Subject: Pipe construction toy, windmill as lead model

Hello,

We sell toys to shops and nurseries and want a pipe construction set for children from three years. It will hold 200 hollow plastic pipe pieces. The lead model is a windmill. We expect to sell 100,000 sets a year.

Children must build it and take it apart by hand, without tools. No step should need a push or pull above 25 N. They should be able to set a piece at any angle and turn the built mill to face the wind. Sails that spin would be welcome, but not if that needs pieces that serve only this model.

The windmill may use at most 40 pieces, so that enough are left for other models. It has to fit a display case 220 mm high and 200 mm wide and deep. It must stand on a 10 degree slope in any direction, and stay together when carried by its base, even on its side or upside down. Models are often left standing for weeks.

Toy safety rules apply: a fall from 850 mm must not break a piece. Younger brothers and sisters will be about, so no piece may fit wholly in the 31.7 mm small-parts cylinder. We want at least five bright colours that can't chip or wear off.

The 200 pieces should weigh under 1 kg and cost us no more than 5 euros to make, tooling aside.

We have injection, blow moulding and extrusion machines, a toolroom, and printing, assembly and packing lines. Regular suppliers cover wood, wire, sheet metal, rubber, fasteners and paint.

Regards,
Product manager, construction toys

**Design reasoning**

**What the brief comes down to**

- 100,000 sets of 200 is 20 million pieces a year, at 2.5 cents and under 5 g each. That allows few shapes and no second operation such as painting or gluing.
- The joint has to turn freely to any angle, hold a model of about 1 N, and part under 25 N.
- The windmill is top-heavy, because the sails are over half its weight. The 10 degree slope sets the base.

**One joint for every end**

1. *Each end is either a spigot or a socket.* Plain tubes with loose couplers would make simpler pieces, but this windmill has 33 push joints. With 33 couplers, its 31 pieces become 64, against a limit of 40. So the socket is moulded on as a 19 mm collar, and every 16 mm spigot fits every socket.

2. *The joint is round and held by friction.* It turns to any angle and has no latch to break.

3. *Ribs do the gripping, not a smooth bore.* Take 0.36 mm of interference on a smooth 15.8 mm joint.
   - The hoop stress is 0.36 × 1,300 / (2 × 15.8) = 15 MPa, which presses the walls together at about 2 MPa.
   - Over 15 mm of depth, with friction of 0.3, that takes some 460 N to slide, or about 13 N for each 0.01 mm.
   - Moulding scatters the fit by ±0.12 mm, so a smooth joint would be either loose or stuck.

   Instead, two opposed pairs of low ribs press the spigot, and both walls spring oval. The bore between the ribs is 1 mm wider than the spigot, to leave room for this. Over the socket's whole depth they would take about 14 N to slide at 0.36 mm, and 9 to 20 N over the band of 0.24 to 0.48 mm. A U of two elbows goes onto two ports at once, one of them not fully, and would then take up to 35 N. So the ribs are 11 mm long, not 15. That leaves 9 mm of full height instead of 13, and about a third less grip: 9 N to slide, and 6 to 13 N over the band. They start at the floor, so that the core still draws out. Turning takes 9 N × 7.9 mm = 0.07 N m.

4. *The spigot goes in 15 mm, nearly one diameter, and stops on the socket's floor.* Its tip tapers to 15.6 mm and is rounded. The first 4 mm of the socket are free of ribs, which then ramp up over 2 mm, so a child needn't aim well.

**Polypropylene, thin and coloured through**

5. Polypropylene (PP) is cheap, tough in a fall and light. It is also soft enough to spring: a stiffer plastic such as ABS would raise the push force for the same interference. PP relaxes under steady strain, so the lasting stress is held to a quarter of its 30 MPa strength, 7.5 MPa. The joint is estimated at about 7 MPa at the nominal fit, though it may reach 10 MPa at the tight limit. That is too much: before release the grip or its band has to shrink.

6. Walls run from 1.0 mm at the open ends to 1.45 mm in the middle, and 2.2 mm inside the elbow's bend. A straight is then about 62 mm² × 60 mm × 0.9 g/cm³ = 3.3 g, and the average piece is about 3.3 g. A 2.5 mm wall has 106 mm² and would bring the average to 5.6 g, over the limit, and it would cool more slowly.

**Four shapes that close into a windmill**

7. *Straight, elbow, flat cross and tee.* The model takes 8, 16, 6 and 1 of them.

8. *The base is three crosses and six elbows.* A flat cross that holds the mast upright has only two level ports. With an elbow on each, the model would stand on a strip at most 19 mm wide. The sails alone put the centre of gravity above 70 mm, so it would tip at atan(9.5/70), under 8 degrees. A further cross on each level port carries three feet, which puts the side feet 37.2 mm to the left and right of the mast's axis.

9. *Both legs of the elbow reach 24.7 mm.* Four feet stand on spigots and two on sockets. With a longer socket leg the base would rock on those two; with a longer spigot leg they would hang clear of the floor.

10. *The sails are two crosses astride the mast.* A flat cross has no port along its axis, so it can't carry an axle. Spinning sails would need an axle and a bearing hub that serve only this model, which the brief rules out. Instead, two parallel hubs are tied by four looped blades, each a straight, two elbows and a straight. The rear hub is turned a quarter turn. Every blade then starts at a socket and ends at a spigot, which a chain of one-socket, one-spigot pieces needs in order to close.

11. *One straight on each side of a blade.* A second would raise the model from 197 to 229 mm, too tall for the case.

12. *The hubs pinch the mast.* The elbow pairs set the hubs 2 × 24.7 − 15 = 34.4 mm apart, which leaves 18.4 mm between their 16 mm bodies. The collar on the mast's top is 19.6 mm wide at its rim and springs them by 1.2 mm. At 5 to 10 N/mm that gives 6 to 12 N. A plain 19 mm collar would spring them by only 0.6 mm, and with Us left 0.6 mm open the sails would drop off upside down. Only the rim is wider, as a thicker wall all along would tighten the tee's joints. The pinch fixes the elbow's reach closely: at 25.3 mm it is gone, and below 24.2 mm the inside of the bend folds into itself.

13. *A tee tops the mast.* Its 28.5 mm sockets carry the collar 1.6 mm past the hub centres, where the hubs stand closest. A cross there, with its plain 19 mm collar, would end 2.2 mm short of them and leave only 0.4 mm of pinch. That is worth a fourth tool, as the tee also serves other models.

14. *Two elbows make a handle on the front of the mast.* The front hub's crotch rests on its upper collar, which sets the height of the sails. A push of 0.07 N m / 37 mm = 2 N on the handle turns the head.

15. *A fin squares the outside of the elbow's bend.* Without it the elbow measures 32.8 by 34.2 mm square on, but only about 28 mm across when tilted. It would go into the small-parts cylinder with its spigot along the gauge's sloping floor, and a small child could choke on it. The fin is 1 mm thick, with its corner rounded to 2 mm, and makes the elbow at least 24.7 + 8 = 32.7 mm across at any tilt.

**Making 20 million pieces**

Everything is injection moulded. Blow moulding doesn't form the bore, where the grip is. Extruded tube would need its collar formed afterwards. Colour is blended into the pellets, so one tool per shape serves all its colours.

- **Straight:** two cores meet at the waist. Bores and ribs have 0.5 degrees of draft. The gate is on the collar, beside the socket's floor.
- **Elbow:** two straight cores meet on the mitre, which leaves a sharp corner inside the bend. Their tips are rounded to follow the outer wall. The fin lies in the parting plane. It is gated like the straight.
- **Cross:** four mitred cores meet in the centre. The gate is on a socket's rim, fed between two slides, and is trimmed flush.
- **Tee:** three mitred cores, gated on a collar.

The ribs are centred 45 degrees from the parting plane, so the knit line falls where the sprung wall hardly bends. The same core forms the bore and its ribs, which keeps the socket's share of the fit in one piece of steel. No parts are bought in.

**Building order**

1. Push the front and rear crosses onto the lowest mast cross, add six elbows and turn them down as feet.
2. Push the tee onto the second mast cross. Join two elbows into a U and push it onto the front as the handle.
3. Push this head into the base.
4. Push four straights onto each hub.
5. Join the hubs with one U of elbows, then close the other three blades. Push the two elbows of every U fully together.
6. Push the sails down over the mast until they rest on the handle.

**Check against the brief**

- **At most 40 pieces:** met, 31.
- **Display case:** met, 197 mm high, 135 mm wide and 162 mm deep, within 220 × 200 × 200 mm.
- **25 N a step:** not shown yet. Single joints take 6 to 13 N, and a U about 16 N, or 35 × 2/3 = 23 N at the tight limit. The sails take about 9 N at most to push over the tee's rim. The loosest joint that goes fully home still holds 6 N, against a model of 1 N. As 23 N is an estimate close to the limit, the push of a U must be measured on the first mouldings, and the ribs shortened if it tops 25 N.
- **Any angle, and facing the wind:** partly met. The head turns all round, but the front base cross turns only 67 degrees each way before a foot meets the handle, and the joints inside the closed loops are locked. The handle has to clear the feet, and the product manager has to say whether locked loops will do.
- **Spinning sails:** missed, for want of an axle and its hub. The brief accepts this, as those would serve only this model.
- **10 degree slope:** met. Even with all the weight at hub height, 130 mm, it tips at atan(37.2/130) = 16 degrees.
- **Staying together when carried:** not met at worst, and to be tested. The sails weigh 0.55 N and should take 4 to 8 N to pull off. With Us left 0.6 mm open, half of the 19.6 − 18.4 = 1.2 mm pinch is left, less 0.26 mm of moulding scatter. At 5 N/mm its friction is 0.3 × 2 × 1.7 = 1.0 N, which may fade to 0.5 N in weeks and drop them upside down. So the tee's rim has to grow beyond 19.6 mm before release. The short ribs also let the blades' joints tilt more easily, which may soften the pinch.
- **Left standing for weeks:** to be tested. Grip may fade to about half.
- **850 mm fall:** to be tested, also with the elbow landing on its fin, as a fin that broke off would be a small part.
- **Small-parts cylinder:** met on estimate, and to be tested with the gauge. The elbow is the smallest piece, and with its fin it is at least 24.7 + 8 = 32.7 mm across at any tilt, against 31.7 mm. The straight is kept out by its length, 60 mm against the gauge's depth of 57.1 mm.
- **Other toy safety rules:** not shown; edges (EN 71-1) and pigments (EN 71-3) are to be tested.
- **Five colours:** met, six, coloured through.
- **Under 1 kg:** met on estimate, 200 × 3.3 g = 0.66 kg.
- **5 euros:** not costed. Four shapes, thin PP walls and no painting or factory assembly serve it. Material, moulding and packing have to be priced before release.

Weak spots, still open and to be put to the product manager:

- The loops don't close exactly. One joint in each blade and one in the handle stop 2.8 mm short of home and hold about 5 N. The handle's middle joint stops 6.6 mm short and holds only about 1 N, though the mast keeps it from opening once the handle is on. Spigot legs of 24.7 mm on the cross and tee would close all but that one, and have to be worked out.
- Four moulded sizes scatter the pinch by about 0.26 mm, and Us left 0.6 mm open halve it.
- Twisting the head by a blade can lever the sails off; the handle is the place to turn it. The tee's new rim has to be sized for this too.
- Carried on its side by one end of the base, the mast can swing round, though it stays on. The sails turn it with 0.55 N × 105 mm = 0.06 N m, and the loosest joint resists only 6 N × 7.9 mm = 0.05 N m. Held by both ends, it keeps still while new, but may swing at half grip. Does that count as staying together?
- The wall is 1.8 mm over each rib, where a faint sink line may show.

design.py (build123d, millimetres) builds the pieces and their assembly, and ends with product, the parts list, where each made piece names the folder of its shop programs. Its other words: bodies: what moves as one, the first standing still; joins: how the copies of a body hold; joints: a tree, each at 0 in the pose drawn; holds_by: the pair that keeps a setting, or hand, or load; stops: copies that meet at the end of a range; order: each copy with the way it comes from, and how far; show: about six seconds of the product at work; comes_out: pulls right out; yearly: how many are made in a year; spec: the ratings, loads, sizes and flows of such a product; tolerances: datums, sizes and fits that matter, by piece.

FILE: design.py
"""Pipe construction toy, built as a windmill: four moulded shapes in six colours."""
from math import radians, sqrt, tan

from build123d import *

# The push joint, the same on every piece
SPIGOT_D = 16
COLLAR_D = 19           # rounded up, for a full wall round the socket's play
COLLAR_LENGTH = 16.2
SHOULDER_LENGTH = 1.5   # the collar rounds down to the tube
TIP_R = 0.5             # rounded tip, the spigot's lead-in
RIM_R = 0.3             # round outside the socket's mouth, and a chamfer inside
BORE_D = 13.1           # in the middle of a piece, where its bores meet
DRAFT = 0.5             # in every bore, and on the ribs
SPIGOT_TAPER = 0.75     # over the length that goes in; it spares the thin tip
SOCKET_DEPTH = 15       # the spigot stops on the socket's floor
SOCKET_PLAY = 1         # on the diameter, between the ribs: room for both walls to spring oval
RIB_AXIS = 45           # two opposed pairs of low ribs grip the spigot; the knit line lies where the wall doesn't bend
RIB_SPREAD = 25         # degrees to each side of that axis
RIB_R = 1.2             # round crest
RIB_LENGTH = 11         # up from the floor, so that the core draws out; at full depth a U could take 35 N to push on
RIB_RAMP = 2            # lead-in of each rib
GRIP = 0.36             # interference on the diameter over the ribs: about 9 N to slide, 0.07 N m to turn
FIT_BAND = 0.06         # plus or minus, on the spigot and over the ribs: 6 to 13 N; at twice this a joint still grips

# The pieces
REACH = 24.7            # centre to end, of the elbow's legs and the cross's sockets; kept short, so that the rotor pinches the mast
SPIGOT_REACH = 27.5     # the spigots of the cross and the tee
TEE_REACH = 28.5        # the tee's sockets
TEE_RIM_D = 19.6        # their collars are wider at the rim only, for the rotor's pinch
TEE_RIM_LENGTH = 4      # clear of the ribs, so the joint stays as easy
STRAIGHT_LENGTH = 60
BEND_R = REACH - COLLAR_LENGTH      # on the elbow's centre line
SEAM_HEIGHT = 0.1       # fine ring where the elbow's spigot leaves the bend
SEAM_WIDTH = 0.5
FIN_THICKNESS = 1       # squares the outside of the elbow's bend, which keeps it out of the small-parts cylinder
FIN_REACH = SPIGOT_D / 2 - 0.1      # centre to the fin's edges, just inside the tube's outline
FIN_CORNER_R = 2

# The windmill; in each closed loop, the joints on the shorter side stop short of home
PITCH = REACH + SPIGOT_REACH - SOCKET_DEPTH             # a cross's spigot, pushed home in a cross or an elbow
ELBOW_PITCH = 2 * REACH - SOCKET_DEPTH                  # an elbow's spigot, likewise
BASE_Z = REACH
MAST_Z = BASE_Z + PITCH
TOP_Z = MAST_Z + SPIGOT_REACH + TEE_REACH - SOCKET_DEPTH    # the top fitting is a tee
BLADE_TIP = PITCH + STRAIGHT_LENGTH - SOCKET_DEPTH
BLADE_ANGLE = 45
ROTOR_Z = TOP_Z + COLLAR_D * sqrt(2)                    # the front hub's crotch sits on the handle's collar
# The tee's top collar stands between the hubs and is wider than their free gap, so the sprung blades pinch it
PINCH = TEE_RIM_D + SPIGOT_D - ELBOW_PITCH              # 1.2, for 6 to 12 N; the whole model weighs 1 N
COLLAR_GIVE = 0.1                                       # the hubs are drawn so far into the collar, which gives too
BLADE_SPRING = (PINCH - COLLAR_GIVE) / 2                # each side of a blade is sprung out so far at its hub
HUB_PITCH = ELBOW_PITCH + 2 * BLADE_SPRING
FRONT_CROSS_SWING = 66.7        # until a foot meets the handle loop; the other single joints turn all round

X, Y, Z = Vector(1, 0, 0), Vector(0, 1, 0), Vector(0, 0, 1)
MITRE = Plane((0, 0, 0), z_dir=X - Y)
TAPER = tan(radians(DRAFT))
TIP_D = SPIGOT_D - 2 * SOCKET_DEPTH * tan(radians(SPIGOT_TAPER))
FIT_D = (SPIGOT_D + TIP_D) / 2      # halfway along the joint, where GRIP and SOCKET_PLAY hold
MOUTH_D = FIT_D + SOCKET_PLAY + SOCKET_DEPTH * TAPER
RIB_ANGLES = [RIB_AXIS + pair + side for pair in (0, 180) for side in (-RIB_SPREAD, RIB_SPREAD)]


def spigot_leg(start, end):
    """A round leg along X, with its tip at end."""
    with BuildPart() as leg:
        with BuildSketch():
            Polygon((start, 0), (end, 0), (end, TIP_D / 2), (end - SOCKET_DEPTH, SPIGOT_D / 2), (start, SPIGOT_D / 2), align=None)
        revolve(axis=Axis.X)
        fillet(leg.edges().sort_by(Axis.X)[-1], TIP_R)
    return leg.part


def collar(end):
    """A ribbed socket along X, with its mouth at end."""
    neck, floor = end - COLLAR_LENGTH, end - SOCKET_DEPTH
    rib_end = floor + RIB_LENGTH
    ramp = rib_end - RIB_RAMP
    mouth_r, floor_r = MOUTH_D / 2, MOUTH_D / 2 - SOCKET_DEPTH * TAPER
    crest_r = floor_r - (SOCKET_PLAY + GRIP) / 2
    rib_centre = crest_r + RIB_R
    with BuildPart() as rib:
        with BuildSketch():
            Polygon((floor, rib_centre), (floor, crest_r), (ramp, crest_r + (ramp - floor) * TAPER), (rib_end, rib_centre), align=None)
        revolve(axis=Axis((0, rib_centre, 0), X))
    with BuildPart() as room:
        with BuildSketch():
            Polygon((floor, 0), (end, 0), (end, mouth_r + RIM_R), (end - RIM_R, mouth_r), (floor, floor_r), align=None)
        revolve(axis=Axis.X)
        with Locations([Rot(angle, 0, 0) for angle in RIB_ANGLES]):
            add(rib.part, mode=Mode.SUBTRACT)
    with BuildPart() as socket:
        with BuildSketch():
            with BuildLine():
                Polyline((neck, SPIGOT_D / 2), (neck, 0), (end, 0), (end, COLLAR_D / 2), (neck + SHOULDER_LENGTH, COLLAR_D / 2))
                TangentArc((neck + SHOULDER_LENGTH, COLLAR_D / 2), (neck, SPIGOT_D / 2), tangent=-X)
            make_face()
        revolve(axis=Axis.X)
        fillet(socket.edges().sort_by(Axis.X)[-1], RIM_R)
        add(room.part, mode=Mode.SUBTRACT)
    return socket.part


def socket_leg(start, end):
    """A round leg along X that ends in a collar."""
    with BuildPart() as leg:
        with BuildSketch(Plane.YZ.offset(start)):
            Circle(SPIGOT_D / 2)
        extrude(amount=end - COLLAR_LENGTH - start)
        add(collar(end))
    return leg.part


def bore(start, end):
    """The room in a leg along X: widest at the open end."""
    with BuildPart() as room:
        with BuildSketch():
            Polygon((start, 0), (end, 0), (end, BORE_D / 2 + end * TAPER), (start, BORE_D / 2 + start * TAPER), align=None)
        revolve(axis=Axis.X)
    return room.part


def pipe_leg(leg, reach, *mitres):
    """A hollow leg from the origin along X, cut back to the planes on which it meets the piece's other legs."""
    with BuildPart() as pipe:
        add(leg(-reach, reach))
        add(bore(-reach, reach), mode=Mode.SUBTRACT)
        for mitre in mitres:
            split(bisect_by=mitre)
    return pipe.part


def make_straight():
    """Socket toward +X, spigot toward -X."""
    with BuildPart() as straight:
        add(pipe_leg(socket_leg, STRAIGHT_LENGTH / 2, Plane.YZ))
        add(pipe_leg(spigot_leg, STRAIGHT_LENGTH / 2, Plane.YZ), rotation=(0, 0, 180))
    return straight.part


def make_elbow():
    """Socket toward +X, spigot toward +Y."""
    bend_start, bend_axis = Plane.YZ.offset(BEND_R), Axis((BEND_R, BEND_R, 0), -Z)
    # Two straight bores meet on the mitre, their tips rounded to follow the bend
    with BuildPart() as room:
        add(bore(-BEND_R, REACH))
        with BuildSketch(bend_start):
            Circle(SPIGOT_D)
            split(bisect_by=Plane.YZ, keep=Keep.BOTTOM)
            Circle(BORE_D / 2 + REACH * TAPER, mode=Mode.SUBTRACT)
        revolve(axis=bend_axis, revolution_arc=90, mode=Mode.SUBTRACT)
        split(bisect_by=MITRE)
    with BuildPart() as elbow:
        with BuildSketch(bend_start):
            Circle(SPIGOT_D / 2)
        revolve(axis=bend_axis, revolution_arc=90)
        add(collar(REACH))
        add(spigot_leg(BEND_R, REACH), rotation=(0, 0, 90))
        with BuildSketch(Plane.ZX.offset(BEND_R + SEAM_WIDTH)):
            Circle(SPIGOT_D / 2 + SEAM_HEIGHT)
        extrude(amount=SEAM_WIDTH)
        with BuildSketch(Plane.XY.offset(-FIN_THICKNESS / 2)) as fin:
            Polygon((-FIN_REACH, -FIN_REACH), (BEND_R, -FIN_REACH), (-FIN_REACH, BEND_R), align=None)
            fillet(fin.vertices().sort_by(Axis((0, 0, 0), X + Y))[0], FIN_CORNER_R)
        extrude(amount=FIN_THICKNESS)
        add(room.part, mode=Mode.SUBTRACT)
        add(room.part, rotation=(180, 0, -90), mode=Mode.SUBTRACT)
    return elbow.part


def make_cross():
    """Sockets along X, spigots along Y; the four legs meet on mitres."""
    with BuildPart() as cross:
        for leg, reach, angle in ((socket_leg, REACH, 0), (spigot_leg, SPIGOT_REACH, 90)):
            with PolarLocations(0, 2, angle):
                add(pipe_leg(leg, reach, MITRE, MITRE.rotated((0, 0, 90))))
    return cross.part


def make_tee():
    """Sockets along X, wider at their rims; the spigot toward +Y."""
    lead = TEE_RIM_D - COLLAR_D
    start, end, root_r = TEE_REACH - TEE_RIM_LENGTH, TEE_REACH - RIM_R, (COLLAR_D - lead) / 2
    with BuildPart() as rim:
        with BuildSketch():
            Polygon((start, root_r), (end, root_r), (end - lead, TEE_RIM_D / 2), (start + lead, TEE_RIM_D / 2), align=None)
        revolve(axis=Axis.X)
    with BuildPart() as tee:
        half = pipe_leg(socket_leg, TEE_REACH, MITRE, Plane.YZ)
        add(half)
        add(half, rotation=(0, 180, 0))
        add(rim.part)
        add(rim.part, rotation=(0, 180, 0))
        add(pipe_leg(spigot_leg, SPIGOT_REACH, MITRE, MITRE.rotated((0, 0, 90))), rotation=(0, 0, 90))
    return tee.part


def place(at, socket, spigot):
    """A piece with its origin at a point, and its socket and spigot pointing these ways (a straight is round, so any square way serves for its spigot)."""
    return Plane(at, x_dir=socket, z_dir=socket.cross(spigot)).location


# In the rotor's own frame the blades run along X and Z, and the hubs lie on Y
ROTOR = Pos(0, 0, ROTOR_Z) * Rot(0, BLADE_ANGLE, 0)
FRONT, REAR = -Y, Y


def blade(way, hub):
    """Places along one blade, from the hub that has a socket that way round to the other: straight, elbow, elbow, straight."""
    tip = hub * ELBOW_PITCH / 2
    middle = tip + hub * BLADE_SPRING / 2
    slope = hub * BLADE_SPRING / (STRAIGHT_LENGTH - SOCKET_DEPTH)
    run = STRAIGHT_LENGTH / 2 - SOCKET_DEPTH
    return [ROTOR * spot for spot in (
        place(middle + way * (REACH + run), way - slope, Y),
        place(tip + way * BLADE_TIP, -hub, -way),
        place(-tip + way * BLADE_TIP, -way, hub),
        place(-middle + way * (SPIGOT_REACH + run), -way - slope, Y))]


BLADES = {  # way, the hub that it starts from, and its four copies
    "upper left": (-X, FRONT, ["Red straight-1", "Yellow elbow-6", "Yellow elbow-7", "Red straight-2"]),
    "upper right": (Z, REAR, ["Purple straight-1", "Yellow elbow-8", "Yellow elbow-9", "Red straight-3"]),
    "lower left": (-Z, REAR, ["Purple straight-2", "Yellow elbow-10", "Orange elbow-4", "Red straight-4"]),
    # The rear straight of this blade is purple like the front one
    "lower right": (X, FRONT, ["Purple straight-3", "Orange elbow-5", "Yellow elbow-11", "Purple straight-4"]),
}

if __name__ == "__main__":
    straight, elbow, cross, tee = make_straight(), make_elbow(), make_cross(), make_tee()
    upper_left, upper_right, lower_left, lower_right = (blade(way, hub) for way, hub, _ in BLADES.values())
    assembly = Compound(children=[
        place((0, 0, BASE_Z), Z, Y) * cross,  # Green cross-1
        place((0, PITCH, BASE_Z), Y, X) * cross,  # Green cross-2
        place((0, -PITCH, BASE_Z), Y, X) * cross,  # Lime cross-1
        place((0, -PITCH - ELBOW_PITCH, BASE_Z), -Z, Y) * elbow,  # Yellow elbow-1
        place((PITCH, -PITCH, BASE_Z), -X, -Z) * elbow,  # Yellow elbow-2
        place((-PITCH, -PITCH, BASE_Z), X, -Z) * elbow,  # Orange elbow-1
        place((0, PITCH + ELBOW_PITCH, BASE_Z), -Z, -Y) * elbow,  # Yellow elbow-3
        place((-PITCH, PITCH, BASE_Z), X, -Z) * elbow,  # Yellow elbow-4
        place((PITCH, PITCH, BASE_Z), -X, -Z) * elbow,  # Orange elbow-2
        place((0, 0, MAST_Z), Y, Z) * cross,  # Green cross-3
        place((0, 0, TOP_Z), Z, -Y) * tee,  # Green tee-1
        place((0, -PITCH, MAST_Z), Z, Y) * elbow,  # Yellow elbow-5
        place((0, -PITCH, TOP_Z), Y, -Z) * elbow,  # Orange elbow-3
        ROTOR * place(FRONT * HUB_PITCH / 2, X, Z) * cross,  # Lime cross-2
        ROTOR * place(REAR * HUB_PITCH / 2, Z, X) * cross,  # Lime cross-3
        upper_left[0] * straight,  # Red straight-1
        upper_left[1] * elbow,  # Yellow elbow-6
        upper_left[2] * elbow,  # Yellow elbow-7
        upper_left[3] * straight,  # Red straight-2
        upper_right[0] * straight,  # Purple straight-1
        upper_right[1] * elbow,  # Yellow elbow-8
        upper_right[2] * elbow,  # Yellow elbow-9
        upper_right[3] * straight,  # Red straight-3
        lower_left[0] * straight,  # Purple straight-2
        lower_left[1] * elbow,  # Yellow elbow-10
        lower_left[2] * elbow,  # Orange elbow-4
        lower_left[3] * straight,  # Red straight-4
        lower_right[0] * straight,  # Purple straight-3
        lower_right[1] * elbow,  # Orange elbow-5
        lower_right[2] * elbow,  # Yellow elbow-11
        lower_right[3] * straight,  # Purple straight-4
    ])


def push(name, way):
    """A step of assembly: a copy or group is pushed on from that side."""
    return {"put": [name], "from": list(way), "travel": SOCKET_DEPTH + 5}


def pair(name, first, second, way):
    """Two elbows, joined aside into a U."""
    return {"group": name, "steps": [{"put": [first]}, push(second, way)]}


def rotor_steps():
    """Each hub takes its four straights; one U ties the hubs together, and three more close the other blades."""
    turned = Location((0, 0, 0), ROTOR.orientation)
    front, rear, tips = [{"put": ["Lime cross-2"]}], [{"put": ["Lime cross-3"]}], []
    for name, (way, hub, (first, near_elbow, far_elbow, last)) in BLADES.items():
        outward = (turned * Pos(way)).position
        front.append(push(first if hub == FRONT else last, outward))
        rear.append(push(last if hub == FRONT else first, outward))
        tips += [pair(name, near_elbow, far_elbow, -hub), push("@" + name, outward)]
    into_first_u = (turned * Pos(X)).position
    return [*front, *tips[:2], {"group": "rear hub", "steps": rear}, push("@rear hub", into_first_u), *tips[2:]]


COLOURS = {"Red straight": "#dc0f0f", "Purple straight": "#5a14aa", "Yellow elbow": "#ffd214",
           "Orange elbow": "#ff640a", "Lime cross": "#96c823", "Green cross": "#0a962d", "Green tee": "#0a962d"}
# Each cross of the base: its body, and its place along Y
CROSSES = {"Green cross-1": ("stem", 0), "Lime cross-1": ("front cross", -PITCH), "Green cross-2": ("rear cross", PITCH)}
BASE = [  # joint and body, its copy, the cross that it is pushed onto, and from which side
    ("front cross", "Lime cross-1", "Green cross-1", -Y), ("rear cross", "Green cross-2", "Green cross-1", Y),
    ("front foot", "Yellow elbow-1", "Lime cross-1", -Y), ("rear foot", "Yellow elbow-3", "Green cross-2", Y),
    ("front right foot", "Yellow elbow-2", "Lime cross-1", X), ("front left foot", "Orange elbow-1", "Lime cross-1", -X),
    ("rear right foot", "Orange elbow-2", "Green cross-2", X), ("rear left foot", "Yellow elbow-4", "Green cross-2", -X)]
HEAD = ["Green cross-3", "Green tee-1", "Orange elbow-3", "Yellow elbow-5"]
HUBS = ["Lime cross-2", "Lime cross-3"]
# The handle loop and the four blades: each copy is plugged to the next
CHAINS = [HEAD + HEAD[:1]] + [[HUBS[hub == REAR], *copies, HUBS[hub == FRONT]] for _, hub, copies in BLADES.values()]
ENDS = {  # each shape's spigot tip and socket mouth
    "straight": (-X * STRAIGHT_LENGTH / 2, X * STRAIGHT_LENGTH / 2), "elbow": (Y * REACH, X * REACH),
    "cross": (Y * SPIGOT_REACH, X * REACH), "tee": (Y * SPIGOT_REACH, X * TEE_REACH)}


def push_joint(name, copy, onto, way):
    """A single push joint: it swivels, pulls right out, and stays by the grip of its ribs."""
    body, y = CROSSES[onto]
    swing = FRONT_CROSS_SWING if name == "front cross" else 180
    return {"name": name, "type": "turn-slide", "on": body, "moves": name, "axis": list(way),
            "at": list(Vector(0, y, BASE_Z) + way * PITCH / 2), "range": {"slide": [0, SOCKET_DEPTH], "turn": [-swing, swing]},
            "comes_out": True, "holds_by": [copy, onto], "lifted": name != "head"}


product = {
    "name": "Pipe construction toy, built as a windmill",
    "yearly": 100000,   # sets of 200 pieces, of which only this model's 31 are listed
    "pieces": {name: {"folder": name.split()[1], "material": "PP", "finish": colour + " plastic"} for name, colour in COLOURS.items()},
    "bodies": {"stem": ["Green cross-1"],
               **{name: [copy] for name, copy, _, _ in BASE},
               "head": HEAD,
               "rotor": HUBS + [copy for _, _, copies in BLADES.values() for copy in copies]},
    "joins": [[a, b, "press"] for chain in CHAINS for a, b in zip(chain, chain[1:])],
    "joints": [
        *(push_joint(*row) for row in BASE),
        push_joint("head", "Green cross-3", "Green cross-1", Z),
        # The hubs have no port for an axle: the rotor is pushed down over the mast, and stays by its pinch
        {"name": "sails", "type": "slide", "on": "head", "moves": "rotor", "at": [0, 0, ROTOR_Z], "axis": [0, 0, 1],
         "range": [0, BLADE_TIP], "comes_out": True, "holds_by": ["Lime cross-3", "Green tee-1"]}],
    "stops": [{"joint": "sails", "at": 0, "between": ["Lime cross-2", "Orange elbow-3"]},
              {"joint": "front cross.turn", "at": -FRONT_CROSS_SWING, "between": ["Orange elbow-1", "Yellow elbow-5"]},
              {"joint": "front cross.turn", "at": FRONT_CROSS_SWING, "between": ["Yellow elbow-2", "Yellow elbow-5"]}],
    "order": [
        {"put": ["Green cross-1"]},
        *(push(copy, way) for _, copy, _, way in BASE),
        {"group": "head", "steps": [{"put": ["Green cross-3"]}, push("Green tee-1", Z),
                                    pair("handle", "Yellow elbow-5", "Orange elbow-3", Z), push("@handle", -Y)]},
        push("@head", Z),
        {"group": "rotor", "steps": rotor_steps()},
        {"put": ["@rotor"], "from": [0, 0, 1], "travel": BLADE_TIP}],
    "spec": {"use": "toy", "drop_mm": 850},
    # The spigot and the socket's bore; the core that forms the bore forms its ribs too
    "tolerances": {name: {"features": [{"at": list(end - end.normalized() * SOCKET_DEPTH / 2), "d": d, "size": [-FIT_BAND, FIT_BAND]}
                                       for end, d in zip(ENDS[name.split()[1]], (FIT_D, FIT_D + SOCKET_PLAY))]} for name in COLOURS},
    "show": [{"move": {"sails": BLADE_TIP / 2}, "seconds": 0.8}, {"move": {"sails": 0}, "seconds": 0.8},
             {"move": {"head.turn": 180}, "seconds": 1.6}, {"move": {"head.turn": 0}, "seconds": 1.6},
             {"move": {"head.slide": SOCKET_DEPTH}, "seconds": 0.6}, {"move": {"head.slide": 0}, "seconds": 0.6}],
}
